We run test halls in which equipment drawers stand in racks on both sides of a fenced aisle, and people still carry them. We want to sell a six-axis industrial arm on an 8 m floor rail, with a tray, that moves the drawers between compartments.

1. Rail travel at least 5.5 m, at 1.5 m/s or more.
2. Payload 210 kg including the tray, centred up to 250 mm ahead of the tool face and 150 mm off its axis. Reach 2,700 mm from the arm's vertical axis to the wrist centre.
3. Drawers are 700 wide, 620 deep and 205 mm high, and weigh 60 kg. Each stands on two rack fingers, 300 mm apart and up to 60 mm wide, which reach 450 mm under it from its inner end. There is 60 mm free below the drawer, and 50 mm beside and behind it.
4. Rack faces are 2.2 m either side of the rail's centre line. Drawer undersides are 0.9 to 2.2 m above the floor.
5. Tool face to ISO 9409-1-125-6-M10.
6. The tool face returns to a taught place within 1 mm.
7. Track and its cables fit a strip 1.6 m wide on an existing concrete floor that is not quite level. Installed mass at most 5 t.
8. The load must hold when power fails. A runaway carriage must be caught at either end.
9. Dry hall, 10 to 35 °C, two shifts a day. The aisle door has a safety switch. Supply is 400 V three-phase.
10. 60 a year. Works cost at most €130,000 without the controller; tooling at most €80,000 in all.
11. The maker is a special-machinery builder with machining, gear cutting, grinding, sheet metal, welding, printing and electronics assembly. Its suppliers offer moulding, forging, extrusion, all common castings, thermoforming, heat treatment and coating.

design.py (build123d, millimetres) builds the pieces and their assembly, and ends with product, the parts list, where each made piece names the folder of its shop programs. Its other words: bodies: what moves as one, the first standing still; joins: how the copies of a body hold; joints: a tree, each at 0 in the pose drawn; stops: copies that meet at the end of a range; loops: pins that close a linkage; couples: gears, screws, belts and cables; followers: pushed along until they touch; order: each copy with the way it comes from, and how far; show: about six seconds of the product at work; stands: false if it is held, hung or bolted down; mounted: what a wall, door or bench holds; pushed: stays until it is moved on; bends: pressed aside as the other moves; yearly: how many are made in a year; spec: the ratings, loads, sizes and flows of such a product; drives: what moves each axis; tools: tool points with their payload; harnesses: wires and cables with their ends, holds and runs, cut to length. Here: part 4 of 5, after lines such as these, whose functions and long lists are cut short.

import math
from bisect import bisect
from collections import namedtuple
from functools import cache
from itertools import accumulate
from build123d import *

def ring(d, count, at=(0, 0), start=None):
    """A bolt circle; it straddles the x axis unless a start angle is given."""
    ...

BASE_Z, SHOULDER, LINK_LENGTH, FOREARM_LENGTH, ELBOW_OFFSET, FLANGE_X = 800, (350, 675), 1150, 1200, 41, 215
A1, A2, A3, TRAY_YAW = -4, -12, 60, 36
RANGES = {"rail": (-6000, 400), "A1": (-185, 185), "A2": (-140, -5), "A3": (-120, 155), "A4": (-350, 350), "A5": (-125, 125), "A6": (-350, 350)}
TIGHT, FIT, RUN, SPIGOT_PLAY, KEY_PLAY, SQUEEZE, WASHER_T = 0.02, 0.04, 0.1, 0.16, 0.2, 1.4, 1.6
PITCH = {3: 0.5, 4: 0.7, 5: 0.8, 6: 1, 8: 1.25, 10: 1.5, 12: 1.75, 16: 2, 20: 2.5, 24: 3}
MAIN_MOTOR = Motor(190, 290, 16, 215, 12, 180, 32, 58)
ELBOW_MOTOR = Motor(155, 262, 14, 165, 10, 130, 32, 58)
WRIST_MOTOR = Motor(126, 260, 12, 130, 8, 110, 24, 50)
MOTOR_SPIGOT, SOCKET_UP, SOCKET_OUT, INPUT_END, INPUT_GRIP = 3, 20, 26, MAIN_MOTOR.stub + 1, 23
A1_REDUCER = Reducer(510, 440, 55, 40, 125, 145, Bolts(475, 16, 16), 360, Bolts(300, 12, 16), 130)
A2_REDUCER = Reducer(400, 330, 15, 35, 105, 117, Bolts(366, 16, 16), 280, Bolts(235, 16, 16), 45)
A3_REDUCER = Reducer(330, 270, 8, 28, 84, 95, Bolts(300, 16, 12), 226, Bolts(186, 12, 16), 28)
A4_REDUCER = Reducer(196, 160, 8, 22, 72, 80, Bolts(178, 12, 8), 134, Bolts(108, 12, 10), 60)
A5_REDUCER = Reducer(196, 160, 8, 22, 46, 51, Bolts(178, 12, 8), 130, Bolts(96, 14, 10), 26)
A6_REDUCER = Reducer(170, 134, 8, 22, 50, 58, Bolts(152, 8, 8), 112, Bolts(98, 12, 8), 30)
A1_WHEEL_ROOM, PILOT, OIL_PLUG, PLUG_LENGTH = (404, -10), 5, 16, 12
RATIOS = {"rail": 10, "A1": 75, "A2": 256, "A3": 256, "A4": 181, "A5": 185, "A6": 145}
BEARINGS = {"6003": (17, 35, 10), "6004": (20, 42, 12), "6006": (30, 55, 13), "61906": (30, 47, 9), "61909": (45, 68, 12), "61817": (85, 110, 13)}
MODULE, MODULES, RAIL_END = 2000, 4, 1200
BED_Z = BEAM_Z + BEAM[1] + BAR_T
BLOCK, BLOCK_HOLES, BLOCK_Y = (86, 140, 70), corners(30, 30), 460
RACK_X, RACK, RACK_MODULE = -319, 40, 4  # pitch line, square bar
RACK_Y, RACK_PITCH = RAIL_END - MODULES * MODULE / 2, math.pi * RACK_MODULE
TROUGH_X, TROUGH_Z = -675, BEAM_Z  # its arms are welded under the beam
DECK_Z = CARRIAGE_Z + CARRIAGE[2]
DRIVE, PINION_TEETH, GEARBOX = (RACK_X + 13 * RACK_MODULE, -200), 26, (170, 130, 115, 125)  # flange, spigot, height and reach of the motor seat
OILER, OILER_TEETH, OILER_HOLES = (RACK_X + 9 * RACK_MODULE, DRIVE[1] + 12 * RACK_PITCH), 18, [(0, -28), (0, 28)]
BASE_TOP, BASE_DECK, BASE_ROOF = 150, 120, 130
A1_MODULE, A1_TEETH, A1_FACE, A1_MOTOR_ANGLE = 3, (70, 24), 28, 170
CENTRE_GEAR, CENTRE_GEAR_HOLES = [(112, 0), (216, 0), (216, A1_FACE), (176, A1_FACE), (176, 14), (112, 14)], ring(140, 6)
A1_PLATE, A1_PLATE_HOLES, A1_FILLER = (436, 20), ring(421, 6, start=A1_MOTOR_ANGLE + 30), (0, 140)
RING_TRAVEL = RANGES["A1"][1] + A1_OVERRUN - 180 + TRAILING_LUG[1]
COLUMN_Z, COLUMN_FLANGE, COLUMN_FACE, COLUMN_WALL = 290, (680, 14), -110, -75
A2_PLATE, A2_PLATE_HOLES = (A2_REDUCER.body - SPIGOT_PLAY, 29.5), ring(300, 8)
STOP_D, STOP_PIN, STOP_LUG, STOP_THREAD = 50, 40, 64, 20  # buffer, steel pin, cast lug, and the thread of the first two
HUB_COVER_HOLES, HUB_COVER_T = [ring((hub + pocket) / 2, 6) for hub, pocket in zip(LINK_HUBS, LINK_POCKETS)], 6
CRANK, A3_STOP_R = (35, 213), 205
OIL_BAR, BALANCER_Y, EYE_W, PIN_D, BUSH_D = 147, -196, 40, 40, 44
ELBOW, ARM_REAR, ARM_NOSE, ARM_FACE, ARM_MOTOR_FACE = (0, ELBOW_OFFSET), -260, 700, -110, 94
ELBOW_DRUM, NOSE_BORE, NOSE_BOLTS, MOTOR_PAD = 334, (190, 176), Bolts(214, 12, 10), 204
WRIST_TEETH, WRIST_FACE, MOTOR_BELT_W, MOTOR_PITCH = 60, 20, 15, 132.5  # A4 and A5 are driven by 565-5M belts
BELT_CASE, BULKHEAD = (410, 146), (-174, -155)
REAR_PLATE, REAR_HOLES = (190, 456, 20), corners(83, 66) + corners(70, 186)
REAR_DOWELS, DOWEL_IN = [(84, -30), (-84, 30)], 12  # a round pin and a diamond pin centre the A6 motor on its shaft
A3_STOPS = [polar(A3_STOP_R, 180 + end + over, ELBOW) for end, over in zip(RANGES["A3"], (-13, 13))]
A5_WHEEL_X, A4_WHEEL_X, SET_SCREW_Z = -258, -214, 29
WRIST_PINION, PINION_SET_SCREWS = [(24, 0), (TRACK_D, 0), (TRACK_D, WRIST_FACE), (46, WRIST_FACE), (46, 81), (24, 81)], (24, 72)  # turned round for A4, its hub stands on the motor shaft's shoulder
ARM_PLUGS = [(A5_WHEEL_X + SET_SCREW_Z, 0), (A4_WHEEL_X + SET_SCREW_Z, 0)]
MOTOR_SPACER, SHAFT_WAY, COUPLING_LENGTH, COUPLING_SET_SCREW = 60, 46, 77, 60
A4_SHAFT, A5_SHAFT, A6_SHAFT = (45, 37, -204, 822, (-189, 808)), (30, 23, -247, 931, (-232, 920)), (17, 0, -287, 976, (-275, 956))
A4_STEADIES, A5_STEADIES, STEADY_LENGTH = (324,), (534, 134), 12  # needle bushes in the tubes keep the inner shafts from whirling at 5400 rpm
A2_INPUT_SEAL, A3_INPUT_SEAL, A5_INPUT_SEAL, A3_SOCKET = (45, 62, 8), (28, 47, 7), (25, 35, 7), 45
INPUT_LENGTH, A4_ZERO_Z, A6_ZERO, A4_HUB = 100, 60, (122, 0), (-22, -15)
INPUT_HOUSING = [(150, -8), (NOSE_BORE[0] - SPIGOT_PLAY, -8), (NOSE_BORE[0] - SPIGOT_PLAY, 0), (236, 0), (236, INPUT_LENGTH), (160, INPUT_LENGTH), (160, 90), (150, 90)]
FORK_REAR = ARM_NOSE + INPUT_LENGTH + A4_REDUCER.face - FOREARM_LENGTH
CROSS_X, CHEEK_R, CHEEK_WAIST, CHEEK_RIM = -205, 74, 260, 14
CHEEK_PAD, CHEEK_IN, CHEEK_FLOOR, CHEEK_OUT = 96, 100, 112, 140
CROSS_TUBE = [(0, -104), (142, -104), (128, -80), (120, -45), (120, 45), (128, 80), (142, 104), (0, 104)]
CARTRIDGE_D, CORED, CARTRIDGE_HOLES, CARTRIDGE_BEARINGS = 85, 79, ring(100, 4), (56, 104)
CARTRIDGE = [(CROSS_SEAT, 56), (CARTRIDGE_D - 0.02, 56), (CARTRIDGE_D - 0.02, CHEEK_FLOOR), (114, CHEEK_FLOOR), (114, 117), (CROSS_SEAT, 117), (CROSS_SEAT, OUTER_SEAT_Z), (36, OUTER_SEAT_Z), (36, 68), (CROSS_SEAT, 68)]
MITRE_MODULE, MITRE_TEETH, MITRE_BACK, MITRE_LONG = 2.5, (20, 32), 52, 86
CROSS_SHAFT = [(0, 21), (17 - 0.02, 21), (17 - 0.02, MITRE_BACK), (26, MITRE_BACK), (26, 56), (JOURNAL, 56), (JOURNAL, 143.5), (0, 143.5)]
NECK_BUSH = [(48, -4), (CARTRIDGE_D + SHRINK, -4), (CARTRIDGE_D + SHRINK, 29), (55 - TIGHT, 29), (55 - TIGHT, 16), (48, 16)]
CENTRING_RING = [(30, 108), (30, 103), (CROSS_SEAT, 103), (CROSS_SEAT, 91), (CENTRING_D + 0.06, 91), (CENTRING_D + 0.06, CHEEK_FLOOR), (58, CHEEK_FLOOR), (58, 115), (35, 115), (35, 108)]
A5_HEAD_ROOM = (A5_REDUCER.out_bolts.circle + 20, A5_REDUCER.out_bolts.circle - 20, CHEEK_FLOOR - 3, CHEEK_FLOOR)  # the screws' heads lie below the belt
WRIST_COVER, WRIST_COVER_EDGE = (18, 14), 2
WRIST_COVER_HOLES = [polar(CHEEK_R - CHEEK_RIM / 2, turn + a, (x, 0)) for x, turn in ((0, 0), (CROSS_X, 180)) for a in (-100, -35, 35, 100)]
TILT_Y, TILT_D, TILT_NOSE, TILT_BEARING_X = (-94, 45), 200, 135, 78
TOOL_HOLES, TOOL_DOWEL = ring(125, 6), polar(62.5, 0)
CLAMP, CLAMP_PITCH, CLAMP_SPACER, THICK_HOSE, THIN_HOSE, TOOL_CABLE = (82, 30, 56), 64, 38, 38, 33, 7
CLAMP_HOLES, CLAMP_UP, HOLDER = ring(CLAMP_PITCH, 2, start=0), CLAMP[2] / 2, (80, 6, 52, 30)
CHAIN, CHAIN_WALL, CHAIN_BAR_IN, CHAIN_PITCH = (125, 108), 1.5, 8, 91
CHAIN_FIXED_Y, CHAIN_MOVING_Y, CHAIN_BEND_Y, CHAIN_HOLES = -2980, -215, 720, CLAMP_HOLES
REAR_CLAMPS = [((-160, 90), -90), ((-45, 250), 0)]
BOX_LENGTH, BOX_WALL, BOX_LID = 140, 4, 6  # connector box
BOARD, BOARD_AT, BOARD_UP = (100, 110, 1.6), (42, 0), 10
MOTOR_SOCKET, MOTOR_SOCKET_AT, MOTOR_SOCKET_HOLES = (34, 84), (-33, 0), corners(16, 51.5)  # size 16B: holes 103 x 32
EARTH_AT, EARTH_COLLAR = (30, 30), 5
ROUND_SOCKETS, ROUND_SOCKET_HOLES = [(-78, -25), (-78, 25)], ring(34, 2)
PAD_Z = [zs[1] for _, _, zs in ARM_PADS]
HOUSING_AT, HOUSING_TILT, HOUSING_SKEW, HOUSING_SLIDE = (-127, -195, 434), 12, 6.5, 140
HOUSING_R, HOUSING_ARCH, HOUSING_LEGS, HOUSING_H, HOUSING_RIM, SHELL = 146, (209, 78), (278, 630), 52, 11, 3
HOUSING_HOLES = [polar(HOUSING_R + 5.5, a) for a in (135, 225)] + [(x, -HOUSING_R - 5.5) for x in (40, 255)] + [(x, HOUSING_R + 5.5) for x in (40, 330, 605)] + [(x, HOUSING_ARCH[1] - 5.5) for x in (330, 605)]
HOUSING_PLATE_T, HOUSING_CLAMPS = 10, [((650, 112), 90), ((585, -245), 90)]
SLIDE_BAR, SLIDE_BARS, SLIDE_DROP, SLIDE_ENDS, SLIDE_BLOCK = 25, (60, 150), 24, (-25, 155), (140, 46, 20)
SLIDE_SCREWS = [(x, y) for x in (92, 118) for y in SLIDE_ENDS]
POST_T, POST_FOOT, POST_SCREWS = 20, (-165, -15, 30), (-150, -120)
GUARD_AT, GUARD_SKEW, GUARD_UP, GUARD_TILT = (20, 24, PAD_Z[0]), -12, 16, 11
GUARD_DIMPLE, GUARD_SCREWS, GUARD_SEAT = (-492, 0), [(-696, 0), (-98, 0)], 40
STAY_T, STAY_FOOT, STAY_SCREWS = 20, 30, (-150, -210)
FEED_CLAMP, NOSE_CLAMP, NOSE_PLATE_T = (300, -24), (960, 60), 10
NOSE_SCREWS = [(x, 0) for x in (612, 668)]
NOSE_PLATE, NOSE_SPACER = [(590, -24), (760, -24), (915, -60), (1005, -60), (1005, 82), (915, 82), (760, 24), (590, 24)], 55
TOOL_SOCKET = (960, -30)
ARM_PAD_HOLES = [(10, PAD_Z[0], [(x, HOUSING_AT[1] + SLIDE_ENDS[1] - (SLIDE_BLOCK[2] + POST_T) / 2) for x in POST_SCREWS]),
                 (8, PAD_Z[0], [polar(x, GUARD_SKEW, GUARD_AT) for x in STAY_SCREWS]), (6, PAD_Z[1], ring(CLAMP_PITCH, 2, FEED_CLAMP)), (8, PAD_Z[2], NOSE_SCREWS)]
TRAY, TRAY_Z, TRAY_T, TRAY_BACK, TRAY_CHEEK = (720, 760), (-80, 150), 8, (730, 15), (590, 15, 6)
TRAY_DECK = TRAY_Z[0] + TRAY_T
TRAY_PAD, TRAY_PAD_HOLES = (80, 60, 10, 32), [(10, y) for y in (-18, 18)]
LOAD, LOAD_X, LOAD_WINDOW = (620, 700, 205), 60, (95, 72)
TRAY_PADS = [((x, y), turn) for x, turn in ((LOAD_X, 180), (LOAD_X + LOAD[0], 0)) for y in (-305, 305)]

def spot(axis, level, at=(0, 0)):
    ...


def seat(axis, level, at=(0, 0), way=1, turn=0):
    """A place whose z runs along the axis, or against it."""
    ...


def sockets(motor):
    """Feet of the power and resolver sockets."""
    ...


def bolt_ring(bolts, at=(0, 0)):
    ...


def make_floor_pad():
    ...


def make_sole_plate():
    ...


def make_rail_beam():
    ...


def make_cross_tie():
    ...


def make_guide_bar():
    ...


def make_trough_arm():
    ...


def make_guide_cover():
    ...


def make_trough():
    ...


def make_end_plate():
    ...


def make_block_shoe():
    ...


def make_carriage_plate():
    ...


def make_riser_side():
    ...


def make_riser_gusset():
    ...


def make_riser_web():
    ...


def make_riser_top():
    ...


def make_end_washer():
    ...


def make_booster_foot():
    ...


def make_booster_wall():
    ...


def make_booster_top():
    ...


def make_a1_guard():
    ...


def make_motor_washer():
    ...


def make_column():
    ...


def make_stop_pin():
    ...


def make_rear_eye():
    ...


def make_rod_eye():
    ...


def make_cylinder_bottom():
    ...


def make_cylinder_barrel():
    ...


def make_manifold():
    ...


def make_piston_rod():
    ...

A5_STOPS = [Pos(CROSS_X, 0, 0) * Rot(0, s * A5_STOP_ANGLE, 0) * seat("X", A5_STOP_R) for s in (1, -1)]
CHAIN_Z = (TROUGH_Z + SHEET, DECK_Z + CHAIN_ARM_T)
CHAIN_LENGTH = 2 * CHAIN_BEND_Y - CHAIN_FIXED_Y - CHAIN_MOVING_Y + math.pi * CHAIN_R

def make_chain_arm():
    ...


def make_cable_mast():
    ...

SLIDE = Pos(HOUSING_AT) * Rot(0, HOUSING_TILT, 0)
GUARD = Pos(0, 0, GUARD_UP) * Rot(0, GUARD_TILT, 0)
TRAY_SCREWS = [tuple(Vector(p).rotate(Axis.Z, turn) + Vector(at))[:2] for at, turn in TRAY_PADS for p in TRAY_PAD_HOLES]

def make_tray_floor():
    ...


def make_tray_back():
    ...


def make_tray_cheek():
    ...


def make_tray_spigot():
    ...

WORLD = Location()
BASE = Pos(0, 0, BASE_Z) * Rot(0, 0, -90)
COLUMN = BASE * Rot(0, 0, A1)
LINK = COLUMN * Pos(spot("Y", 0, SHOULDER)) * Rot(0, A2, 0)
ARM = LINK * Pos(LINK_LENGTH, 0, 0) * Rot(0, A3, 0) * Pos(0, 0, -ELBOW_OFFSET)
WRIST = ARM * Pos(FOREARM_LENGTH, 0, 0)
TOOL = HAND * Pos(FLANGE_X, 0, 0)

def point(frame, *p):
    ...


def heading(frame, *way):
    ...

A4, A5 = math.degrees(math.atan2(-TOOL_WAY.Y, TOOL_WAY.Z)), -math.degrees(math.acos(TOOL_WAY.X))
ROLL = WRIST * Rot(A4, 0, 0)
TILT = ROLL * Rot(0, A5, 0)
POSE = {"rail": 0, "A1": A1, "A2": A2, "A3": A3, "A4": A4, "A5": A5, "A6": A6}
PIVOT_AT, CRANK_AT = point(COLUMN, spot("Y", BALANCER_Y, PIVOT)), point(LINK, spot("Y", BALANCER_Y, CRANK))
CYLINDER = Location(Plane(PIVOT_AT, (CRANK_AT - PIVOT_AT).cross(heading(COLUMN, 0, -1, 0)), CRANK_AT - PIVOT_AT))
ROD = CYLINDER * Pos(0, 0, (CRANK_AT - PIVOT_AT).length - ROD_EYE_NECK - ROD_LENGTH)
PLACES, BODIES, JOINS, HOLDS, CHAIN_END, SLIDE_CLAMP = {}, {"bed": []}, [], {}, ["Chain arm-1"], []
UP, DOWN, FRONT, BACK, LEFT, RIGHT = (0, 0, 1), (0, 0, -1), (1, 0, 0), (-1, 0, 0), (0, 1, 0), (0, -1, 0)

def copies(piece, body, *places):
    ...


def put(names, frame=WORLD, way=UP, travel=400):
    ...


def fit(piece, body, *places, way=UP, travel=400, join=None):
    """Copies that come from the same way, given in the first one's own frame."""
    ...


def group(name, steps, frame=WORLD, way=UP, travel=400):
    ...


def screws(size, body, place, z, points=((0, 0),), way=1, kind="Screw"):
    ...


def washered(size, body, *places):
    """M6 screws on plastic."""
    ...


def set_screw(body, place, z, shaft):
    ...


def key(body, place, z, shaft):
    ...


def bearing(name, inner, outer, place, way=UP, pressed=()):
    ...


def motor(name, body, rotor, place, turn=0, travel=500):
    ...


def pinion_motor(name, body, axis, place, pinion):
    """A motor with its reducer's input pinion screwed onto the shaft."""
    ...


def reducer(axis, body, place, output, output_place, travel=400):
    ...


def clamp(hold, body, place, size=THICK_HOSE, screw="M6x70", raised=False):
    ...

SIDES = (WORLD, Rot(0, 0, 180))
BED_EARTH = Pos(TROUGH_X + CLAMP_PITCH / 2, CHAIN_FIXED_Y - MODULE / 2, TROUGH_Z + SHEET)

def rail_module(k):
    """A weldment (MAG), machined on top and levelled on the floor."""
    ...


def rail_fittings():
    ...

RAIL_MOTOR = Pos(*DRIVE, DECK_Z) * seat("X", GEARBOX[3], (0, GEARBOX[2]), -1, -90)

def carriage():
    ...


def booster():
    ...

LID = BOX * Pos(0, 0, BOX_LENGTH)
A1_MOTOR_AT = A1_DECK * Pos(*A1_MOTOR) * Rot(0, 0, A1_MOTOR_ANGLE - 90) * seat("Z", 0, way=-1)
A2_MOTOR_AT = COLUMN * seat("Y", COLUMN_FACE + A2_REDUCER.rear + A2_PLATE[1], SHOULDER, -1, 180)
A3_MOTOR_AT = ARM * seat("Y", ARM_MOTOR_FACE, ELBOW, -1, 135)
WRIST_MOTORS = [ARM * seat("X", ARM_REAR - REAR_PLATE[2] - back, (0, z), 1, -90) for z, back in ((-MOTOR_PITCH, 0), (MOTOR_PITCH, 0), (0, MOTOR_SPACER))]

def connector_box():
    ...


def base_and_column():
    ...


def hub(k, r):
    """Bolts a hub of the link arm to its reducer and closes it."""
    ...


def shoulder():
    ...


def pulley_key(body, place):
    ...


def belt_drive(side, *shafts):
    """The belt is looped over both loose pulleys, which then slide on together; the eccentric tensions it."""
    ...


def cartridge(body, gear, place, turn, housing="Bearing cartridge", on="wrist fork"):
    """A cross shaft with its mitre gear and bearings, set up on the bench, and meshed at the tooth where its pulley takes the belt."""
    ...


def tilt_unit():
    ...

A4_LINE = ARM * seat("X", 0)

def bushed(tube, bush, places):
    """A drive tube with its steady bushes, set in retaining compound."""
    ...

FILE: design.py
def wrist():
    fork, r, cross = "wrist fork", A4_REDUCER, (CROSS_X, 0)
    apex, bush, case = WRIST * seat("X", CROSS_X, way=-1), ROLL * seat("X", FORK_REAR), Pos(0, 0, ARM_NOSE + INPUT_LENGTH)
    inner = fit("A6 shaft", "A6 shaft", A4_LINE) + key("A6 shaft", A4_LINE, A6_SHAFT[4][1], 17)
    inner += fit("Small mitre gear", "A6 shaft", apex, way=DOWN) + set_screw("A6 shaft", apex, MITRE_BACK - 5, 17)
    shafts = bushed("A5 shaft", "Small steady bush", A5_STEADIES) + fit("Neck bush", fork, bush, join=["press", "Wrist fork-1"])
    shafts += bearing("6006", "A5 shaft", fork, bush * Pos(0, 0, NECK_BUSH[-1][1]), pressed=(None, "Neck bush-1")) + key("A5 shaft", A4_LINE, A5_SHAFT[4][1], 30)
    shafts += fit("Hollow mitre gear", "A5 shaft", apex, way=DOWN) + set_screw("A5 shaft", apex, MITRE_LONG - 5, 30)
    shafts += bearing("6003", "A6 shaft", "A5 shaft", apex * Pos(0, 0, MITRE_BACK), DOWN) + group("inner shaft", inner, ROLL, FRONT, 1400)
    steps = fit("Wrist fork", fork, ROLL) + group("long shafts", shafts, ROLL, BACK)
    steps += cartridge("A5 cross shaft", "Large mitre gear", ROLL * seat("Y", 0, cross), -A4)
    steps += cartridge("A6 cross shaft", "Small mitre gear", ROLL * seat("Y", 0, cross, -1), -A4)
    for s in (1, -1):
        steps += screws("M6x16", fork, ROLL * seat("Y", 0, cross, s), CARTRIDGE[4][1], CARTRIDGE_HOLES)
    for stop in A5_STOPS:
        steps += fit("Wrist buffer", fork, ROLL * stop, travel=20)
    steps += group("tilt unit", tilt_unit(), ROLL, FRONT)
    bend = ROLL * seat("Y", 0)
    unit = fit("A5 reducer input", "A5 input", bend) + bearing("6004", "A5 input", fork, bend * Pos(0, 0, CENTRING_RING[3][1]), pressed=("A5 reducer input-1", "Centring ring-1"))
    unit += fit("Seal sleeve", "A5 input", bend, join=["press", "A5 reducer input-1"]) + fit("Centring ring", fork, bend, join=["press", "Wrist fork-1"])
    unit += fit("Lip seal 25", fork, bend * seat("Z", CENTRING_RING[-2][1], way=-1), way=DOWN, join=["press", "Centring ring-1"]) + pulley_key("A5 input", bend)
    steps += group("A5 input", unit, bend) + screws("M10x30", fork, bend, A5_HEAD_ROOM[2], bolt_ring(A5_REDUCER.out_bolts))
    steps += cartridge("A6 bend shaft", "Small mitre gear", ROLL * seat("Y", 0, way=-1), -A5, "Trunnion", "tilt housing")
    JOINS.append(["Trunnion-1", "Tilt housing-1", "press"])
    for s, *pair in ((1, "A5 cross shaft", "A5 input"), (-1, "A6 cross shaft", "A6 bend shaft")):
        side = ROLL * seat("Y", 0, way=s)
        steps += belt_drive(side, *pair)
        steps += fit("Wrist cover", fork, side * Pos(0, 0, CHEEK_OUT)) + screws("M5x30", fork, side, CHEEK_OUT + WRIST_COVER[0], WRIST_COVER_HOLES)
    steps += fit("Zeroing cartridge", fork, ROLL * Pos(*cross, CROSS_TUBE[3][0] / 2))
    steps += reducer("A4", "forearm", A4_LINE * case, fork, A4_LINE * Rot(0, 0, A4) * case)
    steps[-1:] = put(steps[-1]["put"] + copies("A4 reducer input", "A4 shaft", A4_LINE * case), ARM, BACK, 1400)
    steps += screws("M10x100", fork, A4_LINE * Rot(0, 0, A4) * case, 2, bolt_ring(r.out_bolts), -1)
    tube = bushed("A4 shaft", "Large steady bush", A4_STEADIES) + key("A4 shaft", A4_LINE, A4_SHAFT[4][1], 45)
    return steps + group("outer shaft", tube, ARM, BACK, 1400) + set_screw("A4 shaft", A4_LINE * case, A4_HUB[1], A4_SHAFT[0])


def wrist_drives():
    """Each motor takes its pinion on the bench, and is put through the rear plate into the loop of its belt."""
    m, turn, steps = WRIST_MOTOR, 180 / WRIST_TEETH, []
    for place, body, z, way, screw in zip(WRIST_MOTORS, ("A4 rotor", "A5 rotor"), (A4_WHEEL_X + WRIST_FACE, A5_WHEEL_X), (-1, 1), PINION_SET_SCREWS[::-1]):
        pinion = place * Rot(0, 0, 90 + turn) * seat("Z", z - ARM_REAR + REAR_PLATE[2], way=way)
        drive = motor("Wrist", "forearm", body, place, 90 + turn)
        drive += fit("Wrist pinion", body, pinion, way=(0, 0, way)) + set_screw(body, pinion, screw, m.shaft)
        steps += group(body.replace("rotor", "drive"), drive, place, DOWN) + screws("M8x30", "forearm", place, -m.flange, ring(m.circle, 4), -1)
    return steps


def forearm():
    r, case, plate = A3_REDUCER, ARM * seat("Y", ARM_FACE, ELBOW, -1), ARM * seat("X", ARM_REAR, way=-1)
    housing = A4_LINE * Pos(0, 0, ARM_NOSE)
    steps = fit("Forearm", "forearm", ARM) + fit("Wrist input housing", "forearm", housing) + screws("M10x120", "forearm", housing, INPUT_LENGTH, bolt_ring(NOSE_BOLTS))
    steps += fit("Zeroing cartridge", "forearm", housing * seat("Y", INPUT_HOUSING[3][0] / 2, (0, A4_ZERO_Z))) + group("wrist", wrist(), ARM, FRONT, 1200)
    for at in bolt_ring(A4_REDUCER.bolts):  # these come in from the side, behind the fork's cheeks
        screw = copies("Screw M8x40", "forearm", housing * Pos(*at, INPUT_LENGTH + A4_REDUCER.flange))
        steps += [{"put": screw, "path": [heading(housing, 0, 0, 44), heading(housing, *at) * 2]}]
    steps += bearing("61909", "A4 shaft", "forearm", A4_LINE * Pos(0, 0, BULKHEAD[0]), DOWN, (None, "Forearm-1"))
    for axis, x, shaft, size, inner, side in (("A4", A4_WHEEL_X, A4_SHAFT, "61906", "A5 shaft", SIDES[0]), ("A5", A5_WHEEL_X, A5_SHAFT, "6003", "A6 shaft", SIDES[1])):
        body, wheel = f"{axis} shaft", A4_LINE * Pos(0, 0, x)
        steps += key(body, A4_LINE, shaft[4][0], shaft[0]) + fit(f"{axis} wheel", body, wheel, way=DOWN) + set_screw(body, wheel, SET_SCREW_Z, shaft[0])
        steps += bearing(size, inner, body, wheel, DOWN, (None, f"{axis} wheel-1"))
        steps += [{"put": copies("Motor belt", "forearm", wheel * side * Pos(-MOTOR_PITCH / 2, 0, WRIST_FACE / 2)), "in_place": "wound"}]  # an endless belt, laid on
    coupling = A4_LINE * seat("Z", A5_WHEEL_X - COUPLING_LENGTH, turn=180)
    steps += key("A6 shaft", A4_LINE, A6_SHAFT[4][0], 17) + fit("Coupling sleeve", "A6 shaft", coupling, way=DOWN) + set_screw("A6 shaft", coupling, COUPLING_SET_SCREW, 17)
    dowel, diamond = [Vector(z, y) for y, z in REAR_DOWELS]
    steps += fit("Plate dowel", "forearm", plate * Pos(dowel) * Pos(0, 0, -DOWEL_IN), join=["press", "Forearm-1"])
    steps += fit("Diamond pin", "forearm", plate * Location(Plane(diamond, dowel - diamond, UP)), join=["press", "Forearm-1"])  # lands square to the line of the pins
    steps += fit("Rear plate", "forearm", plate) + screws("M8x35", "forearm", plate, REAR_PLATE[2], [(z, y) for y, z in REAR_HOLES]) + wrist_drives()
    steps += fit("Motor spacer", "forearm", plate * Pos(0, 0, REAR_PLATE[2])) + motor("Wrist", "forearm", "A6 shaft", WRIST_MOTORS[2], 270)
    steps += screws("M8x90", "forearm", WRIST_MOTORS[2], -WRIST_MOTOR.flange, ring(WRIST_MOTOR.circle, 4), -1)
    for s in (1, -1):
        steps += fit("Oil plug", "forearm", *[ARM * seat("Y", s * 92, p, s) for p in ARM_PLUGS])
    for hold, ((y, z), turn) in zip(("elbow", "top"), REAR_CLAMPS):
        steps += clamp(hold, "forearm", plate * seat("Z", REAR_PLATE[2], (z, y), 1, turn))
    steps += fit("Lip seal 28", "forearm", case * Pos(0, 0, -r.rear - 1 - A3_INPUT_SEAL[2]), join=["press", "Forearm-1"])
    steps += reducer("A3", "forearm", case, "link arm", LINK * seat("Y", ARM_FACE, (LINK_LENGTH, 0), -1)) + screws("M12x50", "forearm", case, r.flange, bolt_ring(r.bolts))
    steps += pinion_motor("Elbow", "forearm", "A3", A3_MOTOR_AT, case * Rot(0, 0, 135))
    steps += screws("M10x30", "forearm", A3_MOTOR_AT, -ELBOW_MOTOR.flange, ring(ELBOW_MOTOR.circle, 4), -1)
    return steps + fit("Stop buffer", "forearm", *[ARM * seat("Y", ARM_FACE, p, -1) for p in A3_STOPS])


HOUSING = ARM * SLIDE * Rot(0, 0, HOUSING_SKEW)
NOSE = ARM * Pos(0, 0, PAD_Z[2] + NOSE_SPACER + NOSE_PLATE_T)


def dress_pack():
    body, slide, stay = "hose housing", ARM * SLIDE, ARM * Pos(GUARD_AT) * Rot(0, 0, GUARD_SKEW)
    post_screws = ARM_PAD_HOLES[0][2]
    post_y = post_screws[0][1]
    steps = clamp("feed", "forearm", ARM * seat("Z", PAD_Z[1], FEED_CLAMP, 1, -90), TOOL_CABLE)
    steps += fit("Guard stay", "forearm", stay) + screws("M8x45", "forearm", stay, STAY_FOOT, [(x, 0) for x in STAY_SCREWS])
    steps += fit("Motor guard", "forearm", stay * GUARD)
    steps += washered("M6x16", "forearm", *[stay * GUARD * Pos(*p) * Pos(0, 0, SHELL) for p in (*GUARD_SCREWS, (*GUARD_DIMPLE, GUARD_SEAT))])
    steps += fit("Housing post", "forearm", ARM * Pos(0, post_y, 0)) + screws("M10x45", "forearm", ARM, PAD_Z[0] + POST_FOOT[2], post_screws)
    steps += fit("Slide bar", body, *[slide * seat("Y", 0, (x, -SLIDE_DROP)) for x in SLIDE_BARS], way=DOWN)
    for y, way in zip(SLIDE_ENDS, (RIGHT, LEFT)):
        steps += fit("Slide block", body, slide * Pos(0, y, 0), way=way)
        steps += screws("M6x8", body, slide, -SLIDE_DROP - SLIDE_BAR / 2 - 8, [(x, y) for x in SLIDE_BARS], -1, "Set screw")
    steps += screws("M8x20", "forearm", slide * seat("X", SLIDE_BARS[1], (post_y - HOUSING_AT[1], -SLIDE_DROP)), (SLIDE_BAR - FIT) / 2 + 20)
    SLIDE_CLAMP.extend(steps[-1]["put"])
    top = HOUSING * Pos(0, 0, HOUSING_PLATE_T)
    steps += fit("Housing plate", body, HOUSING) + screws("M8x25", body, slide, HOUSING_PLATE_T, SLIDE_SCREWS, kind="Sunk screw")
    for hold, (at, turn) in zip(("leg", "horn"), HOUSING_CLAMPS):
        steps += clamp(hold, body, top * seat("Z", 0, at, 1, turn), THIN_HOSE, "M6x65")
    steps += fit("Long spacer", "forearm", *[ARM * Pos(*p, PAD_Z[2]) for p in NOSE_SCREWS]) + fit("Nose bracket", "forearm", NOSE * Pos(0, 0, -NOSE_PLATE_T))
    steps += screws("M8x80", "forearm", NOSE, 0, NOSE_SCREWS) + clamp("nose", "forearm", NOSE * Pos(*NOSE_CLAMP), THIN_HOSE, "M6x65")
    steps += fit("Tool socket", "forearm", NOSE * Pos(*TOOL_SOCKET)) + screws("M6x16", "forearm", NOSE * Pos(*TOOL_SOCKET), 6, CLAMP_HOLES)
    steps += fit("Hose housing", body, top) + fit("Small washer", body, *[top * Pos(*p, SHELL) for p in HOUSING_HOLES], travel=60)
    return steps + screws("M4x12", body, top, SHELL + WASHER_T / 2, HOUSING_HOLES)

def tray():
    face, deck = TOOL * seat("X", 0), TOOL * Pos(0, 0, TRAY_DECK)
    frame = fit("Tray floor", "flange", TOOL * Pos(0, 0, TRAY_Z[0])) + fit("Tray back", "flange", face, way=FRONT, join=["weld", "Tray floor-1"])
    cheeks = [TOOL * Plane.XZ.offset(s * (TRAY_BACK[0] - TRAY_CHEEK[2]) / 2).location for s in (1, -1)]
    frame += fit("Tray cheek", "flange", *cheeks, way=LEFT, join=["weld", "Tray floor-1", "Tray back-1"])
    frame += fit("Tray locator", "flange", *[deck * seat("Z", 0, at, 1, turn) for at, turn in TRAY_PADS])
    frame += washered("M6x40", "flange", *[deck * Pos(*p, TRAY_PAD[3]) for p in TRAY_SCREWS])
    steps = fit("Tray spigot", "flange", face) + fit("Flange dowel", "flange", face * Pos(*TOOL_DOWEL, -10), join=["press", "Tool flange-1"])
    steps += group("tray", frame, face) + screws("M10x30", "flange", face, TRAY_BACK[1], TOOL_HOLES)
    return steps + fit("Cabinet", "flange", deck * Pos(LOAD_X, 0, TRAY_PAD[2]), travel=100, join=["rests", *frame[3]["put"]])


ORDER = [step for k in range(MODULES) for step in rail_module(k)] + rail_fittings() + carriage() + booster() + base_and_column() + shoulder()
ORDER += group("forearm", forearm(), ARM, LEFT) + hub(1, A3_REDUCER) + connector_box() + dress_pack() + tray()


# ---------------------------------------------------------------- pieces
STEEL, SHAFT_STEEL, GEAR_STEEL, IRON, CAST_ALLOY, ALLOY = "mild steel S235", "alloy steel 42CrMo4", "case-hardening steel 16MnCr5", "ductile iron", "aluminium A356", "aluminium 6061-T6"
ORANGE, BLACK, PALE, GREY, BRIGHT = "#e2620f paint", "#1c1d1f paint", "#c9c6b8 paint", "#77797b paint", "steel"
MADE = [
    (IRON, ORANGE, "Column"),
    (STEEL, PALE, "Sole plate, Rail beam, Cross tie, Guide bar, Trough arm, Guide cover, End plate, Carriage plate, Riser side, Riser gusset, Riser web, Riser top, Chain arm"),
    (STEEL, ORANGE, "Booster foot, Booster wall, Booster top"),
    (STEEL, BLACK, "A1 guard, Rear eye, Rod eye, Cylinder bottom, Cylinder barrel, Manifold"),
    (STEEL, GREY, "Trough, Tray floor, Tray back, Tray cheek"),
    (STEEL, "zinc steel", "Floor pad"),
    ("steel C45", "zinc steel", "Block shoe, End washer, Motor washer"),
    (STEEL, "zinc steel", "Cable mast, Tray spigot"),
    (SHAFT_STEEL, BRIGHT, "Stop pin, Piston rod, Pivot pin, Crank pin, Coupling sleeve, A4 shaft, A5 shaft, A6 shaft, Cross shaft, Bearing cartridge, Trunnion, Neck bush, Centring ring, Tool flange"),
    (GEAR_STEEL, BRIGHT, "Rail pinion, Centre gear, A1 pinion"),
    ("steel C45", "zinc steel", "A4 wheel, A5 wheel, Wrist pinion"),
    (IRON, ORANGE, "Base, Link arm"),
    (IRON, "cast iron", "Gland, Piston"),
    (ALLOY, ORANGE, "Shoulder cover, Elbow cover, Rear plate, Wrist input housing, Wrist cover, Connector box"),
    (ALLOY, "aluminium", "A1 motor plate, A2 motor plate, Motor spacer, Connector plate, Slide block, Housing post"),
    (ALLOY, ORANGE, "Nose bracket"),
    (ALLOY, BLACK, "Guard stay, Housing plate"),
    ("aluminium 5052-H32", "aluminium", "Tread plate"),
    ("steel C45", "zinc steel", "Cable tube"),
    ("acetal (POM)", "black plastic", "Tray locator"),
    ("ABS", "#8b9094 plastic", "Hose housing"),
    ("ABS", "#2a2b2e plastic", "Motor guard"),
    ("FR4", "green", "Resolver board"),
    (CAST_ALLOY, ORANGE, "Forearm, Wrist fork, Tilt housing"),
    ("steel C45", "zinc steel", "Stop dog, Trailing ring"),
    (SHAFT_STEEL, BRIGHT, "Bearing spacer, Seal sleeve"),
]
pieces = {name: {"folder": name.lower().replace(" ", "_"), "material": material, "finish": finish} for material, finish, names in MADE for name in names.split(", ")}
for kind, standard in (("Screw ", "ISO4762 "), ("Bolt ", "ISO4017 "), ("Set screw ", "ISO4026 "), ("Sunk screw ", "ISO10642 ")):
    pieces.update({name: {"bought": name.replace(kind, standard)} for name in PLACES if name.startswith(kind)})


def thread(d, a, b, points=((0, 0),), axis="Z", male=False):
    return [{"male": male, "d": d, "pitch": PITCH[d], "from": spot(axis, a, p), "to": spot(axis, b, p)} for p in points]


def buy(what, *parts, material="steel"):
    """Each part of a unit is (name, finish, grams), and its threads if it has any."""
    for name, finish, grams, *threads in parts:
        pieces[name] = {"bought": what, "material": material, "finish": finish, "grams": grams} | ({"threads": sum(threads, [])} if threads else {})


def output_threads(r):
    return thread(r.out_bolts.size, r.face, r.face - 2.2 * r.out_bolts.size, bolt_ring(r.out_bolts))


SHAFT_END = thread(8, MAIN_MOTOR.stub, MAIN_MOTOR.stub - 22)
buy("AC servo motor 400 V 6.5 kW 28 N m with resolver and 24 V holding brake", ("Main motor", BLACK, 19000), ("Main motor rotor", BRIGHT, 8000, SHAFT_END))
buy("AC servo motor 400 V 5 kW 21 N m with resolver and 24 V holding brake", ("Elbow motor", BLACK, 13500), ("Elbow motor rotor", BRIGHT, 5500, SHAFT_END))
buy("AC servo motor 400 V 2.8 kW 9 N m with resolver and 24 V holding brake", ("Wrist motor", BLACK, 8800), ("Wrist motor rotor", BRIGHT, 3200))
buy("hollow cycloidal reducer 75:1 with main bearings and seals, 5000 N m", ("A1 reducer case", ORANGE, 55000, thread(8, -A1_REDUCER.rear, 20 - A1_REDUCER.rear, [(x, -y) for x, y in A1_PLATE_HOLES])),
    ("A1 reducer carrier", BRIGHT, 60000, output_threads(A1_REDUCER)), ("A1 reducer input", BRIGHT, 5500, thread(8, -24, A1_WHEEL_ROOM[1], CENTRE_GEAR_HOLES)))
buy("cycloidal reducer 256:1 with main bearings and seals, 7000 N m", ("A2 reducer case", ORANGE, 33000, thread(8, -A2_REDUCER.rear, 20 - A2_REDUCER.rear, A2_PLATE_HOLES)),
    ("A2 reducer carrier", ORANGE, 51000, output_threads(A2_REDUCER)), ("A2 reducer input", BRIGHT, 900))
buy("cycloidal reducer 256:1 with main bearings and seals, 4900 N m", ("A3 reducer case", ORANGE, 19000), ("A3 reducer carrier", ORANGE, 30000, output_threads(A3_REDUCER)), ("A3 reducer input", BRIGHT, 1400))
buy("hollow cycloidal reducer 181:1 with main bearings and seals, 1300 N m", ("A4 reducer case", ORANGE, 5500), ("A4 reducer carrier", ORANGE, 7500), 
    ("A4 reducer input", BRIGHT, 1000, thread(6, -A4_REDUCER.bore / 2, -A4_SHAFT[0] / 2, [(0, A4_HUB[1])], "Y")))
buy("flat cycloidal reducer 185:1 with main bearings and seals, 1300 N m", ("A5 reducer case", ORANGE, 4600), ("A5 reducer carrier", ORANGE, 6400, output_threads(A5_REDUCER)),
    ("A5 reducer input", BRIGHT, 250, thread(6, CROSS_SHAFT[-1][1], CROSS_SHAFT[-1][1] - 16)))
buy("cycloidal reducer 145:1 with main bearings and seals, 800 N m", ("A6 reducer case", ORANGE, 3200), ("A6 reducer carrier", BRIGHT, 5000, output_threads(A6_REDUCER)), ("A6 reducer input", BRIGHT, 800))
buy("right-angle planetary gearbox 10:1, 600 N m", ("Rail gearbox", BLACK, 20000, thread(12, GEARBOX[3], GEARBOX[3] - 26, ring(MAIN_MOTOR.circle, 4, (0, GEARBOX[2])), "X")),
    ("Rail gearbox output", BRIGHT, 8000, thread(16, BED_Z - DECK_Z + 1, BED_Z - DECK_Z + 40)), ("Rail gearbox input", BRIGHT, 900))
buy("hardened rack 40 x 40, module 4, matched set of four 2 m lengths", ("Rack", BRIGHT, 88000))
buy("felt lubricating pinion on its axle, module 4", ("Rack oiler", BRIGHT, 450), ("Rack oiler wheel", "#b9a98a plastic", 60))
buy("profile rail and carriage size 45, 2000 long", ("Guide rail", BRIGHT, 20800), ("Guide block", BRIGHT, 2700, thread(10, BLOCK[2], BLOCK[2] - 17, BLOCK_HOLES)))
for name, (d, outside, width) in BEARINGS.items():
    grams = round((outside ** 2 - d ** 2) * width / 480)
    seals = "2RZ" if name == "61906" else "2RS"  # between the two tubes, seals that do not rub
    buy(f"ball bearing {name}-{seals} {d} x {outside} x {width}", (f"Bearing {name} inner", BRIGHT, grams), (f"Bearing {name} outer", BRIGHT, grams))
for d, outside, width in (A2_INPUT_SEAL, A3_INPUT_SEAL, A5_INPUT_SEAL):
    buy(f"gear oil lip seal {d}-{outside}-{width} FKM", (f"Lip seal {d}", "black rubber", 15), material="FKM rubber")
buy("grease lip seal 100-140-12 NBR", ("Lip seal 100", "black rubber", 90), material="NBR rubber")
for d in (THICK_HOSE, THIN_HOSE, TOOL_CABLE):
    buy(f"split conduit and cable clamp {d} with steel sleeves", (f"Hose clamp {d}", "black plastic", 80), material="PA6")
buy("flanged conduit holder 38", ("Conduit holder", "black plastic", 50), material="PA6")
buy("heavy energy chain 125 x 108, inside 75 x 80, pitch 91, R150, 56 links, self-supporting over 4 m with 2 kg/m of cable", ("Energy chain", "black plastic", 18000), material="PA6")
buy("bonded anchor bolt M20x200, drawn down to the floor", ("Anchor bolt", "zinc steel", 140))
buy("hydraulic end buffer 80 x 250, stroke 80, 3 kJ, M20", ("Rail buffer", BLACK, 4500, thread(20, 0, -24, male=True)))
buy("steel-cored polyurethane stop buffer 50 x 38, M20 grade 10.9", ("Stop buffer", "black plastic", 160, thread(STOP_THREAD, 0, -24, male=True)))
buy("polyurethane stop buffer 30 x 25, M8", ("Wrist buffer", "black plastic", 35, thread(8, 0, -12, male=True)))
buy("screw plug M16 with sealant", ("Oil plug", "zinc steel", 15, thread(OIL_PLUG, 0, -PLUG_LENGTH, male=True)))
buy("mastering gauge cartridge M10 with cap", ("Zeroing cartridge", "#e8e4d8 plastic", 40, thread(10, 0, -10, male=True)))
buy("nitrogen diaphragm accumulator 0.95 l, 250 bar, with sealing ring", ("Accumulator", BLACK, 4800, thread(20, 0, -14, male=True)))
buy("pressure gauge 63, 250 bar, back entry with sealing ring", ("Pressure gauge", "stainless steel", 200, thread(12, 0, -12, male=True)))
buy("filling coupling M16 with check valve and sealing ring", ("Filling coupling", "zinc steel", 40, thread(OIL_PLUG, 0, -PLUG_LENGTH, male=True)))
buy("burst disc plug M16, 250 bar, with sealing ring", ("Burst disc", "zinc steel", 30, thread(OIL_PLUG, 0, -PLUG_LENGTH, male=True)))
buy("O-ring 67 x 3, NBR", ("Gland O-ring", "black rubber", 2), material="NBR rubber")
buy("piston seal 70 x 59 x 6, NBR", ("Piston seal", "black rubber", 8), material="NBR rubber")
buy("rod seal 40 x 50 x 7, NBR", ("Rod seal", "black rubber", 6), material="NBR rubber")
buy("press-in rod wiper 40 x 50 x 5/8, NBR", ("Rod wiper", "black rubber", 8), material="NBR rubber")
buy("wrapped plain bush 40 x 44 x 40 with grease pockets and hole", ("Eye bush", "bronze", 80))
buy("grease nipple M6, DIN 71412 A, straight", ("Grease nipple", "zinc steel", 3, thread(6, 0, -5.5, male=True)))
buy("hardened and ground guide shaft 25 x 200", ("Slide bar", "chrome", 790))
buy("drawn cup needle bearing HK1712, 17 x 23 x 12, greased", ("Small steady bush", BRIGHT, 12))
buy("drawn cup needle bearing HK3012, 30 x 37 x 12, greased", ("Large steady bush", BRIGHT, 23))
buy("thrust ring 40 x 64 x 5.5", ("Thrust ring", "bronze", 90), material="bronze")
buy("parallel key DIN6885 A 5 x 5 x 18", ("Small key", BRIGHT, 3))
buy("parallel key DIN6885 A 6 x 6 x 18", ("Key", BRIGHT, 5))
buy("parallel key DIN6885-3 A 6 x 4 x 18", ("Low key", BRIGHT, 3))
buy("diamond locating pin 8 x 30 with collar, hardened and ground", ("Diamond pin", BRIGHT, 10))
buy("diamond locating pin 20 x 60, shank p6, hardened and ground", ("Base diamond pin", BRIGHT, 120))
buy("bore circlip DIN 472 55 x 2, groove 58 x 2.15", ("Bore circlip", "blackened spring steel", 9), material="spring steel")
buy("shaft end washer 6.6 x 28 x 2", ("Large washer", "zinc steel", 9))
buy("timing pulley 34-5M-20, bore 20 with keyway", ("Pulley", BRIGHT, 380))
buy("eccentric tensioner 32 for 5M belts", ("Belt tensioner", BRIGHT, 150))
buy("timing belt 580-5M-20", ("Toothed belt", "black rubber", 45), material="rubber")
buy("timing belt 565-5M-15", ("Motor belt", "black rubber", 35), material="rubber")
buy("mitre gear module 2.5, 20 teeth, hardened, bore 17", ("Small mitre gear", BRIGHT, 190, thread(6, -16, -8.5, [(0, MITRE_BACK - 5)], "Y")))
buy("mitre gear module 2.5, 32 teeth, hardened, bore 17", ("Large mitre gear", BRIGHT, 480, thread(6, -24, -8.5, [(0, MITRE_BACK - 5)], "Y")))
buy("mitre gear module 2.5, 32 teeth, hardened, long hub, bore 30", ("Hollow mitre gear", BRIGHT, 600, thread(6, -24, -15, [(0, MITRE_LONG - 5)], "Y")))
buy("aluminium spacer 14 x 6.6 x 38", ("Short spacer", "aluminium", 12), material="aluminium")
buy("aluminium spacer 25 x 9 x 55", ("Long spacer", "aluminium", 70), material="aluminium")
buy("earthing stud M6 with its nuts", ("Earth stud", "brass", 10, thread(6, 0, -8, male=True)), material="brass")
buy("heavy-duty panel socket size 16B, 40 poles, 500 V 16 A", ("Motor socket", "aluminium", 220), material="aluminium")
buy("M23 flange socket, 17 poles", ("Round socket", "nickel", 60), material="brass")
buy("tool connection block, 24 V signals", ("Tool socket", "black plastic", 180), material="PA6")
buy("hexagon standoff M3x10, male-female", ("Standoff", "brass", 2, thread(3, 0, -BOX_LID, male=True), thread(3, BOARD_UP, 2)), material="brass")
buy("storage cabinet drawer", ("Cabinet", "#85878a paint", 60000))
pieces |= {"Base pin": {"bought": "ISO2338 20x60"}, "Flange dowel": {"bought": "ISO2338 10x20"}, "Rod stud": {"bought": "ROD M20x50"}, "Washer": {"bought": "ISO7089 M6"},
           "Rail dowel": {"bought": "ISO2338 12x50"}, "Plate dowel": {"bought": "ISO2338 8x30"}, "Lock nut": {"bought": "ISO4032 M16"}, "Small washer": {"bought": "ISO7089 M4"}}
pieces["Energy chain"]["flexible"] = True
pieces["Bore circlip"]["flexible"] = True
pieces["Anchor bolt"]["hosted"] = True  # bonded 170 deep into the concrete floor, and drawn only above it
pieces["Cabinet"]["prop"] = True


# ---------------------------------------------------------------- joints and drives
def hinge(name, on, frame, way=UP, at=(0, 0, 0), moves=None):
    joint = {"name": name, "type": "hinge", "on": on, "moves": moves or name, "at": point(frame, *at), "axis": heading(frame, *way)}
    return joint | ({"range": [end - POSE[name] for end in RANGES[name]]} if name in RANGES else {})


def slide(name, on, frame, way, ends, moves=None):
    return hinge(name, on, frame, way, moves=moves) | {"type": "slide", "range": ends}


def copy_on(body, piece):
    return next(name for name in BODIES[body] if name.rsplit("-", 1)[0].lower().endswith(piece))


def mesh(follows, drive, ratio, first, second):
    return {"follows": follows, "drive": drive, "ratio": ratio, "between": [copy_on(follows, first), second if "-" in second else copy_on(drive, second)]}


def geared(axis, follows, output="carrier"):
    return mesh(follows, axis, RATIOS[axis], "reducer input", f"{axis} reducer {output}-1") | {"unit": True}


def belted(follows, drive, belt, first="pulley", second="pulley"):
    return {"follows": follows, "drive": drive, "between": [copy_on(follows, first), copy_on(drive, second)], "belt": belt}


def stroke(angle):
    """How far the balancer's rod stands out of its drawn place at this angle of A2."""
    crank = point(LINK * Rot(0, angle - A2, 0), spot("Y", BALANCER_Y, CRANK))
    return (crank - PIVOT_AT).length - (CRANK_AT - PIVOT_AT).length


STROKES = [stroke(angle) for angle in range(RANGES["A2"][0], RANGES["A2"][1] + 1)]
joints = [
    slide("rail", "bed", Pos(0, 0, BED_Z), LEFT, RANGES["rail"], "carriage"),
    hinge("A1", "carriage", COLUMN, at=(0, 0, BASE_TOP + 70), moves="column"),
    hinge("trailing ring", "carriage", BASE, at=(0, 0, BASE_TOP)) | {"range": (-RING_TRAVEL, RING_TRAVEL)},
    hinge("A2", "column", LINK, LEFT, (0, COLUMN_FACE - 50, 0), "link arm"),
    # The hose housing is clamped outboard, where it meets the link arm from about -40 degrees; slid inboard, it lets A3 through its whole range.
    hinge("A3", "link arm", LINK, LEFT, (LINK_LENGTH, ARM_FACE - 40, 0), "forearm") | {"after": {"A2": -90 - A2, "hose housing": HOUSING_SLIDE}},
    hinge("A4", "forearm", WRIST, FRONT, (FORK_REAR - 40, 0, 0), "wrist fork"),
    hinge("A5", "wrist fork", ROLL, LEFT, moves="tilt housing"),
    hinge("A6", "tilt housing", TILT, FRONT, (TILT_NOSE + 25, 0, 0), "flange"),
    slide("hose housing", "forearm", ARM * SLIDE * Pos(SLIDE_BARS[0], 0, -SLIDE_DROP), LEFT, (0, HOUSING_SLIDE)) | {"holds_by": [SLIDE_CLAMP[0], "Slide bar-2"]},
    hinge("balancer cylinder", "column", CYLINDER, LEFT),
    slide("balancer rod", "balancer cylinder", ROD, UP, (math.floor(min(STROKES)), math.ceil(max(STROKES)))),
    hinge("rail pinion", "carriage", Pos(*DRIVE, DECK_Z)),
    hinge("rail rotor", "carriage", RAIL_MOTOR),
    hinge("oiler wheel", "carriage", Pos(*OILER, BED_Z + RACK / 2)),
    hinge("A1 input", "column", COLUMN, at=(0, 0, COLUMN_Z)),
    hinge("A1 rotor", "column", A1_MOTOR_AT, DOWN),
    hinge("A2 rotor", "column", A2_MOTOR_AT),
    hinge("A3 rotor", "forearm", A3_MOTOR_AT),
    hinge("A4 shaft", "forearm", A4_LINE),
    hinge("A4 rotor", "forearm", WRIST_MOTORS[0]),
    hinge("A5 input", "wrist fork", ROLL, LEFT, (0, CHEEK_IN, 0)),
    hinge("A5 cross shaft", "wrist fork", ROLL, LEFT, (CROSS_X, CHEEK_IN, 0)),
    hinge("A5 shaft", "wrist fork", ROLL, FRONT, (FORK_REAR, 0, 0)),
    hinge("A5 rotor", "forearm", WRIST_MOTORS[1]),
    hinge("A6 input", "tilt housing", TILT, FRONT, (TILT_BEARING_X, 0, 0)),
    hinge("A6 bend shaft", "tilt housing", ROLL, LEFT, (0, -CHEEK_IN, 0)),
    hinge("A6 cross shaft", "wrist fork", ROLL, LEFT, (CROSS_X, -CHEEK_IN, 0)),
    hinge("A6 shaft", "wrist fork", ROLL, FRONT, (FORK_REAR, 0, 0)),
]
# Each couple follows one joint. The A5 rotor also turns once for each turn of A4, and the A6 cross shaft once for each of A5
couples = [
    mesh("rail pinion", "rail", 360 / (PINION_TEETH * RACK_PITCH), "rail pinion", "Rack-1"),
    mesh("oiler wheel", "rail", 360 / (OILER_TEETH * RACK_PITCH), "oiler wheel", "Rack-1"),
    mesh("rail rotor", "rail pinion", RATIOS["rail"], "gearbox input", "gearbox output") | {"unit": True},
    geared("A1", "A1 input"), geared("A2", "A2 rotor"), geared("A3", "A3 rotor"), geared("A4", "A4 shaft"), geared("A5", "A5 input", "case"), geared("A6", "A6 input"),
    mesh("A1 rotor", "A1 input", -A1_TEETH[0] / A1_TEETH[1], "pinion", "centre gear"),
    belted("A4 rotor", "A4 shaft", "Motor belt-1", "pinion", "wheel"),
    belted("A5 cross shaft", "A5 input", "Toothed belt-1"),
    mesh("A5 shaft", "A5 cross shaft", 1, "mitre gear", "mitre gear"),
    belted("A5 rotor", "A5 shaft", "Motor belt-2", "pinion", "wheel"),
    mesh("A6 bend shaft", "A6 input", 1, "mitre gear", "mitre gear"),
    belted("A6 cross shaft", "A6 bend shaft", "Toothed belt-2"),
    mesh("A6 shaft", "A6 cross shaft", -1, "mitre gear", "mitre gear"),
]
# Rated and peak are those of motor and gearing alone; on A2 the balancer's pull comes on top
DRIVES = [("rail", "rail rotor", 4500, 11000, 1700), ("A1", "A1 rotor", 4000, 11000, 123), ("A2", "A2 rotor", 6300, 17000, 115), ("A3", "A3 rotor", 4700, 10000, 112),
          ("A4", "A4 rotor", 1300, 3000, 179), ("A5", "A5 rotor", 1300, 3000, 172), ("A6", "A6 shaft", 750, 1900, 219)]
MOTORS = {axis: copy_on(rotor, "motor rotor").replace(" rotor", "") for axis, rotor, *_ in DRIVES}
drives = [{"joint": axis, "by": [MOTORS[axis], copy_on(rotor, "motor rotor")], "rated": rated, "peak": peak, "speed": speed, "brake": True} for axis, rotor, rated, peak, speed in DRIVES]
drives[5]["with"] = drives[6]["with"] = "A4"  # the A6 motor turns with A5 as well

# ---------------------------------------------------------------- electrics
# The controller stands in a cabinet of its own; its cables come in along the trough.
# 3 x 400 V, PWM, from seven servo drivers: rail and A2 13 A (4 mm2), A1 and A3 10 A (2.5 mm2), A4 to A6 6 A (1 mm2), with earth, by the power cable of each motor.
# 24 V brakes, from the drivers' brake outputs: 1 A each, by two cores of the same cables. A brake shuts when it has no current.
# 24 V logic, 0.3 A, with RS-485, by the data cable to the resolver board, which excites and reads the resolvers of A1 to A6; the rail's goes to the cabinet.
# 24 V tool supply, 2 A, and two signals, by the tool cable through the hose housing to the tool socket.
# Each supply has its fuse or breaker in the cabinet, and the board one of its own. Bed and base each have a 10 mm2 earth conductor on a stud.
# The stop buttons and the aisle's door switch, wired to the cabinet, drop the drivers' contactor and the brake supply.
PHASES = (("U", "black"), ("V", "brown"), ("W", "grey"), ("PE", "green-yellow"))
MOTOR_PLACES = {"rail": (MAIN_MOTOR, RAIL_MOTOR, 13), "A1": (ELBOW_MOTOR, A1_MOTOR_AT, 10), "A2": (MAIN_MOTOR, A2_MOTOR_AT, 13), "A3": (ELBOW_MOTOR, A3_MOTOR_AT, 10)}
MOTOR_PLACES |= {f"A{k}": (WRIST_MOTOR, place, 6) for k, place in enumerate(WRIST_MOTORS, 4)}
ARM_AXES = list(MOTOR_PLACES)[1:]


def end(on, by, frame, at, out=UP, **more):
    return {"on": on, "by": by, "at": point(frame, *at), "out": heading(frame, *out), "row": heading(frame, *(FRONT if out[1] else LEFT))} | more


def motor_ends(axis):
    size, place, _ = MOTOR_PLACES[axis]
    return {f"{axis} {kind}": end(MOTORS[axis], plug, place, foot + (0, 0, SOCKET_OUT), fitted_in_place=True, keyed="coded inserts and axis sleeves")
            for kind, plug, foot in zip(("power", "resolver"), ("M23 6", "M23 12"), sockets(size))}


def power_cable(axis, a, b, a_pin=0, b_pin=0):
    amps = MOTOR_PLACES[axis][2]
    cores = [(net, colour, amps * (net != "PE")) for net, colour in PHASES] + [("BRAKE+", "red 0.5 mm2", 1), ("BRAKE-", "blue 0.5 mm2", 1)]
    kind, d = {13: ("4x4+2x0.5", 11.6), 10: ("4x2.5+2x0.5", 10.2), 6: ("4x1+2x0.5", 8.4)}[amps]
    return {"kind": f"{kind} screened robot cable 600 V", "d": d, "from": a, "to": b,
            "cores": [[f"{axis} {net}", str(a_pin + k), str(b_pin + k), colour, load] for k, (net, colour, load) in enumerate(cores, 1)]}


def signal_cable(size, d, a, b, nets, amps):
    colours = ("brown", "white", "green", "yellow", "grey", "pink")
    return {"kind": f"{len(nets)}x{size} screened robot cable", "d": d, "from": a, "to": b, "cores": [[net, str(k), str(k), colours[k - 1], amps] for k, net in enumerate(nets, 1)]}


def led(frame, *points):
    return [point(frame, *p) for p in points]


def conduit(bore, *via):
    return {"via": via, "cover": f"conduit {bore}"}


def breakout(frame, at, along):
    return {"at": point(frame, *at), "along": heading(frame, *along).normalized()}


DATA_NETS, TOOL_NETS = ("+24V", "GND", "DATA_A", "DATA_B"), ("TOOL 24V", "TOOL 0V", "TOOL IN", "TOOL OUT")
rail_harness = {
    "name": "Rail",
    "after": HOLDS["deck 2"]["by"],
    "ends": motor_ends("rail") | {
        "cabinet": {"by": "open", "at": HOLDS["trough"]["at"] - (0, 500, 0), "out": LEFT, "row": FRONT},
        "motors": end("Motor socket-1", "heavy-duty 40", LID, (*MOTOR_SOCKET_AT, BOX_LID + SOCKET_OUT), amps=16, after="@connector plate"),
        "earth": end("Earth stud-2", "ring M6", LID, (*EARTH_AT, BOX_LID + EARTH_COLLAR), LEFT, row=heading(LID, *UP), after="@connector plate"),
        **{name: end(f"Round socket-{k + 1}", "M23 17", LID, (*ROUND_SOCKETS[k], BOX_LID + SOCKET_OUT), keyed="coded inserts", after="@connector plate") for k, name in enumerate(("data", "tool"))}},
    "holds": {name: HOLDS[name] for name in ("trough", "chain arm", "deck 1", "deck 2")} | {"fan": breakout(WORLD, (-20, 850, 760), (-0.1, -0.5, 1))},
    "runs": [
        {"via": ["cabinet", 500, "trough"], "cover": "ties"},
        {"via": ["trough", round(CHAIN_LENGTH), *((TROUGH_X, CHAIN_BEND_Y, z + CHAIN[1] / 2) for z in CHAIN_Z), "chain arm"], "chain": True},
        {"via": ["chain arm", 590, (-630, -325, 372), (-450, -370, 379), "deck 1"], "cover": "braid"},
        ["deck 1", 215, "rail power"],
        ["deck 1", 265, "rail resolver"],
        {"via": ["deck 1", 950, (80, -385, 351), (235, -320, 351), (275, -150, 351), "deck 2"], "cover": "braid"},
        {"via": ["deck 2", 975, (215, 450, 375), (110, 790, 500), "fan"], "cover": "braid"},
        {"via": ["fan", 255, "motors"], "cover": "braid"},
        ["fan", 275, "data"],
        ["fan", 245, "tool"],
        ["fan", 315, "earth"]],
    "wires": [["PE", "cabinet.57", "earth.1", "10 mm2 green-yellow flex"]],
    "cables": [power_cable("rail", "cabinet", "rail power"), signal_cable(0.14, 5, "cabinet", "rail resolver", [f"rail {net}" for net in ("R1", "R2", "S1", "S3", "S2", "S4")], 0.05),
               *(power_cable(axis, "cabinet", "motors", 6 * k + 6, 6 * k) for k, axis in enumerate(ARM_AXES)),
               signal_cable(0.25, 5.2, "cabinet", "data", DATA_NETS, 0.3), signal_cable(0.75, 6.8, "cabinet", "tool", TOOL_NETS, 2)]}
for pin, core in enumerate((core for cable in rail_harness["cables"] for core in cable["cores"]), 1):
    core[1] = str(pin)
arm_harness = {
    "name": "Arm",
    "after": "@forearm",
    "ends": {name: plug for axis in ARM_AXES for name, plug in motor_ends(axis).items()} | {f"J{k}": {"board": "Resolver board-1", "ref": f"J{k}", "keyed": "axis sleeves"} for k in range(1, 8)} | {
        "motors": end("Connector plate-1", "heavy-duty 40", LID, (*MOTOR_SOCKET_AT, BOX_LID - 20), DOWN, drawn="Motor socket-1", amps=16, fitted_in_place=True),
        **{name: end("Connector plate-1", "M23 17", LID, (*ROUND_SOCKETS[k], BOX_LID - 15), DOWN, drawn=f"Round socket-{k + 1}", fitted_in_place=True, keyed="coded inserts") for k, name in enumerate(("data", "tool"))},
        "hand": end("Tool socket-1", "M12 4", NOSE * Pos(*TOOL_SOCKET), (0, 22, CLAMP_UP), LEFT, amps=4, after="Tool socket-1")},
    "holds": {name: hold for name, hold in HOLDS.items() if name not in rail_harness["holds"]},
    "runs": [
        {"via": ["motors", 350, "base"], "cover": "ties"},
        ["tool", 362, "base"],
        *([f"J{k}", 356, "base"] for k in range(1, 7)),
        {"via": ["base", 1090, *led(BASE, (-155, 0, 10), (-140, 0, -90), (-70, 0, -135), (0, 0, -70), (0, 0, 250)), "mast"], "cover": "braid"},
        ["mast", 590, *led(COLUMN, (-8, 60, 680), (-10, 125, 600), (-10, 128, 450), (-55, 128, 392)), "A1 power"],
        ["mast", 510, *led(COLUMN, (-18, 50, 665), (-30, 105, 600), (-35, 145, 460), (-95, 150, 425)), "A1 resolver"],
        ["mast", 350, *led(COLUMN, (60, -5, 690), (170, 5, 680)), "A2 power"],
        ["mast", 400, *led(COLUMN, (55, -15, 700), (180, 20, 695)), "A2 resolver"],
        {"via": ["mast", 940, *led(COLUMN, (50, 85, 715), (100, 175, 600), (150, 130, 450), (170, 0, 408)), "column"], "cover": "braid"},
        conduit(29, "column", 740, *led(COLUMN, (195, -410, 395), (275, -570, 500), (345, -545, 660)), "shoulder"),
        {"via": ["shoulder", 650, *led(LINK, (100, -305, 0), (280, -295, 0), (440, -222, 0)), "link"], "cover": "braid"},
        conduit(29, "link", 1290, *led(LINK, (700, -185, -40), (790, -165, -200), (880, -165, -60), (860, -165, 150)), "elbow"),
        conduit(29, "elbow", 228, *led(ARM, (-308, -128, 218)), "top"),
        *(["top", length, *led(ARM, (-305, 60, 240), (-300, 115, z)), plug] for plug, z, length in (("A4 power", -60, 570), ("A4 resolver", -60, 580), ("A6 power", 70, 480), ("A6 resolver", 70, 510))),
        *(["top", length, *led(ARM, (-305, 50, 235)), plug] for plug, length in (("A5 power", 255), ("A5 resolver", 255))),
        *(["top", length, *led(ARM, (-295, 70, 252), (-200, 125, 205), (-20, 120, 165)), plug] for plug, length in (("A3 power", 545), ("A3 resolver", 570))),
        ["top", 660, *led(ARM, (-260, 12, 250), (0, 0, 246), (147, -14, 238)), "feed"],
        ["feed", 440, *led(ARM, (450, -22, 190), (550, -14, 215), (575, -6, 280)), "leg"],
        conduit(25, "leg", 1600, *led(HOUSING, (300, 112, 26), (0, 112, 26), (-112, 0, 26), (0, -112, 26), (290, -112, 26), (470, -205, 30)), "horn"),
        conduit(25, "horn", 1240, *led(ARM, (565, -240, 300), (590, -40, 335), (650, 150, 285), (744, 284, 260), (860, 320, 240), (950, 245, 215)), "nose"),
        ["nose", 28, "hand"]],
    "cables": [*(power_cable(axis, "motors", f"{axis} power", 6 * k) for k, axis in enumerate(ARM_AXES)), signal_cable(0.75, 6.8, "tool", "hand", TOOL_NETS, 2),
               *(signal_cable(0.14, 5, f"J{k}", f"A{k} resolver", ("EXC_P", "EXC_N", f"SIN{k}", "BIAS", f"COS{k}", "BIAS"), 0.05) for k in range(1, 7))]}
data_harness = {"name": "Data", "after": "Resolver board-1", "ends": {name: arm_harness["ends"].pop(name) for name in ("data", "J7")},
                "runs": [["data", 160, *led(LID, (-40, -45, -65)), "J7"]], "cables": [signal_cable(0.25, 5.2, "data", "J7", DATA_NETS, 0.3)]}
earth_harness = {"name": "Earth", "after": "Earth stud-1", "runs": [["cabinet", 300, "bed"]], "wires": [["PE", "cabinet.1", "bed.1", "10 mm2 green-yellow flex"]],
                 "ends": {"cabinet": {"by": "open", "at": point(BED_EARTH, 0, -310, EARTH_COLLAR + 2), "out": LEFT}, "bed": end("Earth stud-1", "ring M6", BED_EARTH, (0, 0, EARTH_COLLAR), RIGHT, row=UP)}}
harnesses = [rail_harness, arm_harness, data_harness, earth_harness]


def every(piece):
    return [f"{piece}-{k + 1}" for k in range(len(PLACES[piece]))]


def station(rail, a1, a2, a3, seconds):
    """A move to a pose in which the tray is level and points straight out."""
    pose = {"rail": rail, "A1": a1, "A2": a2, "A3": a3, "A4": 0, "A5": -a2 - a3, "A6": 0}
    return {"move": {axis: pose[axis] - POSE[axis] for axis in POSE}, "seconds": seconds}


def plain(item):
    if isinstance(item, dict):
        return {key: plain(value) for key, value in item.items()}
    if isinstance(item, (list, tuple, Vector)):
        return [plain(value) for value in item]
    return round(item, 8) if isinstance(item, float) else item


def placed(piece, shape):
    return [place * shape for place in PLACES[piece]]


if __name__ == "__main__":
    assembly = Compound(children=[
        *placed("Column", make_column()),  # Column
        *placed("Sole plate", make_sole_plate()),  # Sole plate
        *placed("Rail beam", make_rail_beam()),  # Rail beam
        *placed("Cross tie", make_cross_tie()),  # Cross tie
        *placed("Guide bar", make_guide_bar()),  # Guide bar
        *placed("Trough arm", make_trough_arm()),  # Trough arm
        *placed("Guide cover", make_guide_cover()),  # Guide cover
        *placed("End plate", make_end_plate()),  # End plate
        *placed("Carriage plate", make_carriage_plate()),  # Carriage plate
        *placed("Riser side", make_riser_side()),  # Riser side
        *placed("Riser gusset", make_riser_gusset()),  # Riser gusset
        *placed("Riser web", make_riser_web()),  # Riser web
        *placed("Riser top", make_riser_top()),  # Riser top
        *placed("Chain arm", make_chain_arm()),  # Chain arm
        *placed("Booster foot", make_booster_foot()),  # Booster foot
        *placed("Booster wall", make_booster_wall()),  # Booster wall
        *placed("Booster top", make_booster_top()),  # Booster top
        *placed("A1 guard", make_a1_guard()),  # A1 guard
        *placed("Rear eye", make_rear_eye()),  # Rear eye
        *placed("Rod eye", make_rod_eye()),  # Rod eye
        *placed("Cylinder bottom", make_cylinder_bottom()),  # Cylinder bottom
        *placed("Cylinder barrel", make_cylinder_barrel()),  # Cylinder barrel
        *placed("Manifold", make_manifold()),  # Manifold
        *placed("Trough", make_trough()),  # Trough
        *placed("Tray floor", make_tray_floor()),  # Tray floor
        *placed("Tray back", make_tray_back()),  # Tray back
        *placed("Tray cheek", make_tray_cheek()),  # Tray cheek
        *placed("Floor pad", make_floor_pad()),  # Floor pad
        *placed("Block shoe", make_block_shoe()),  # Block shoe
        *placed("End washer", make_end_washer()),  # End washer
        *placed("Motor washer", make_motor_washer()),  # Motor washer
        *placed("Cable mast", make_cable_mast()),  # Cable mast
        *placed("Tray spigot", make_tray_spigot()),  # Tray spigot
        *placed("Stop pin", make_stop_pin()),  # Stop pin
        *placed("Piston rod", make_piston_rod()),  # Piston rod
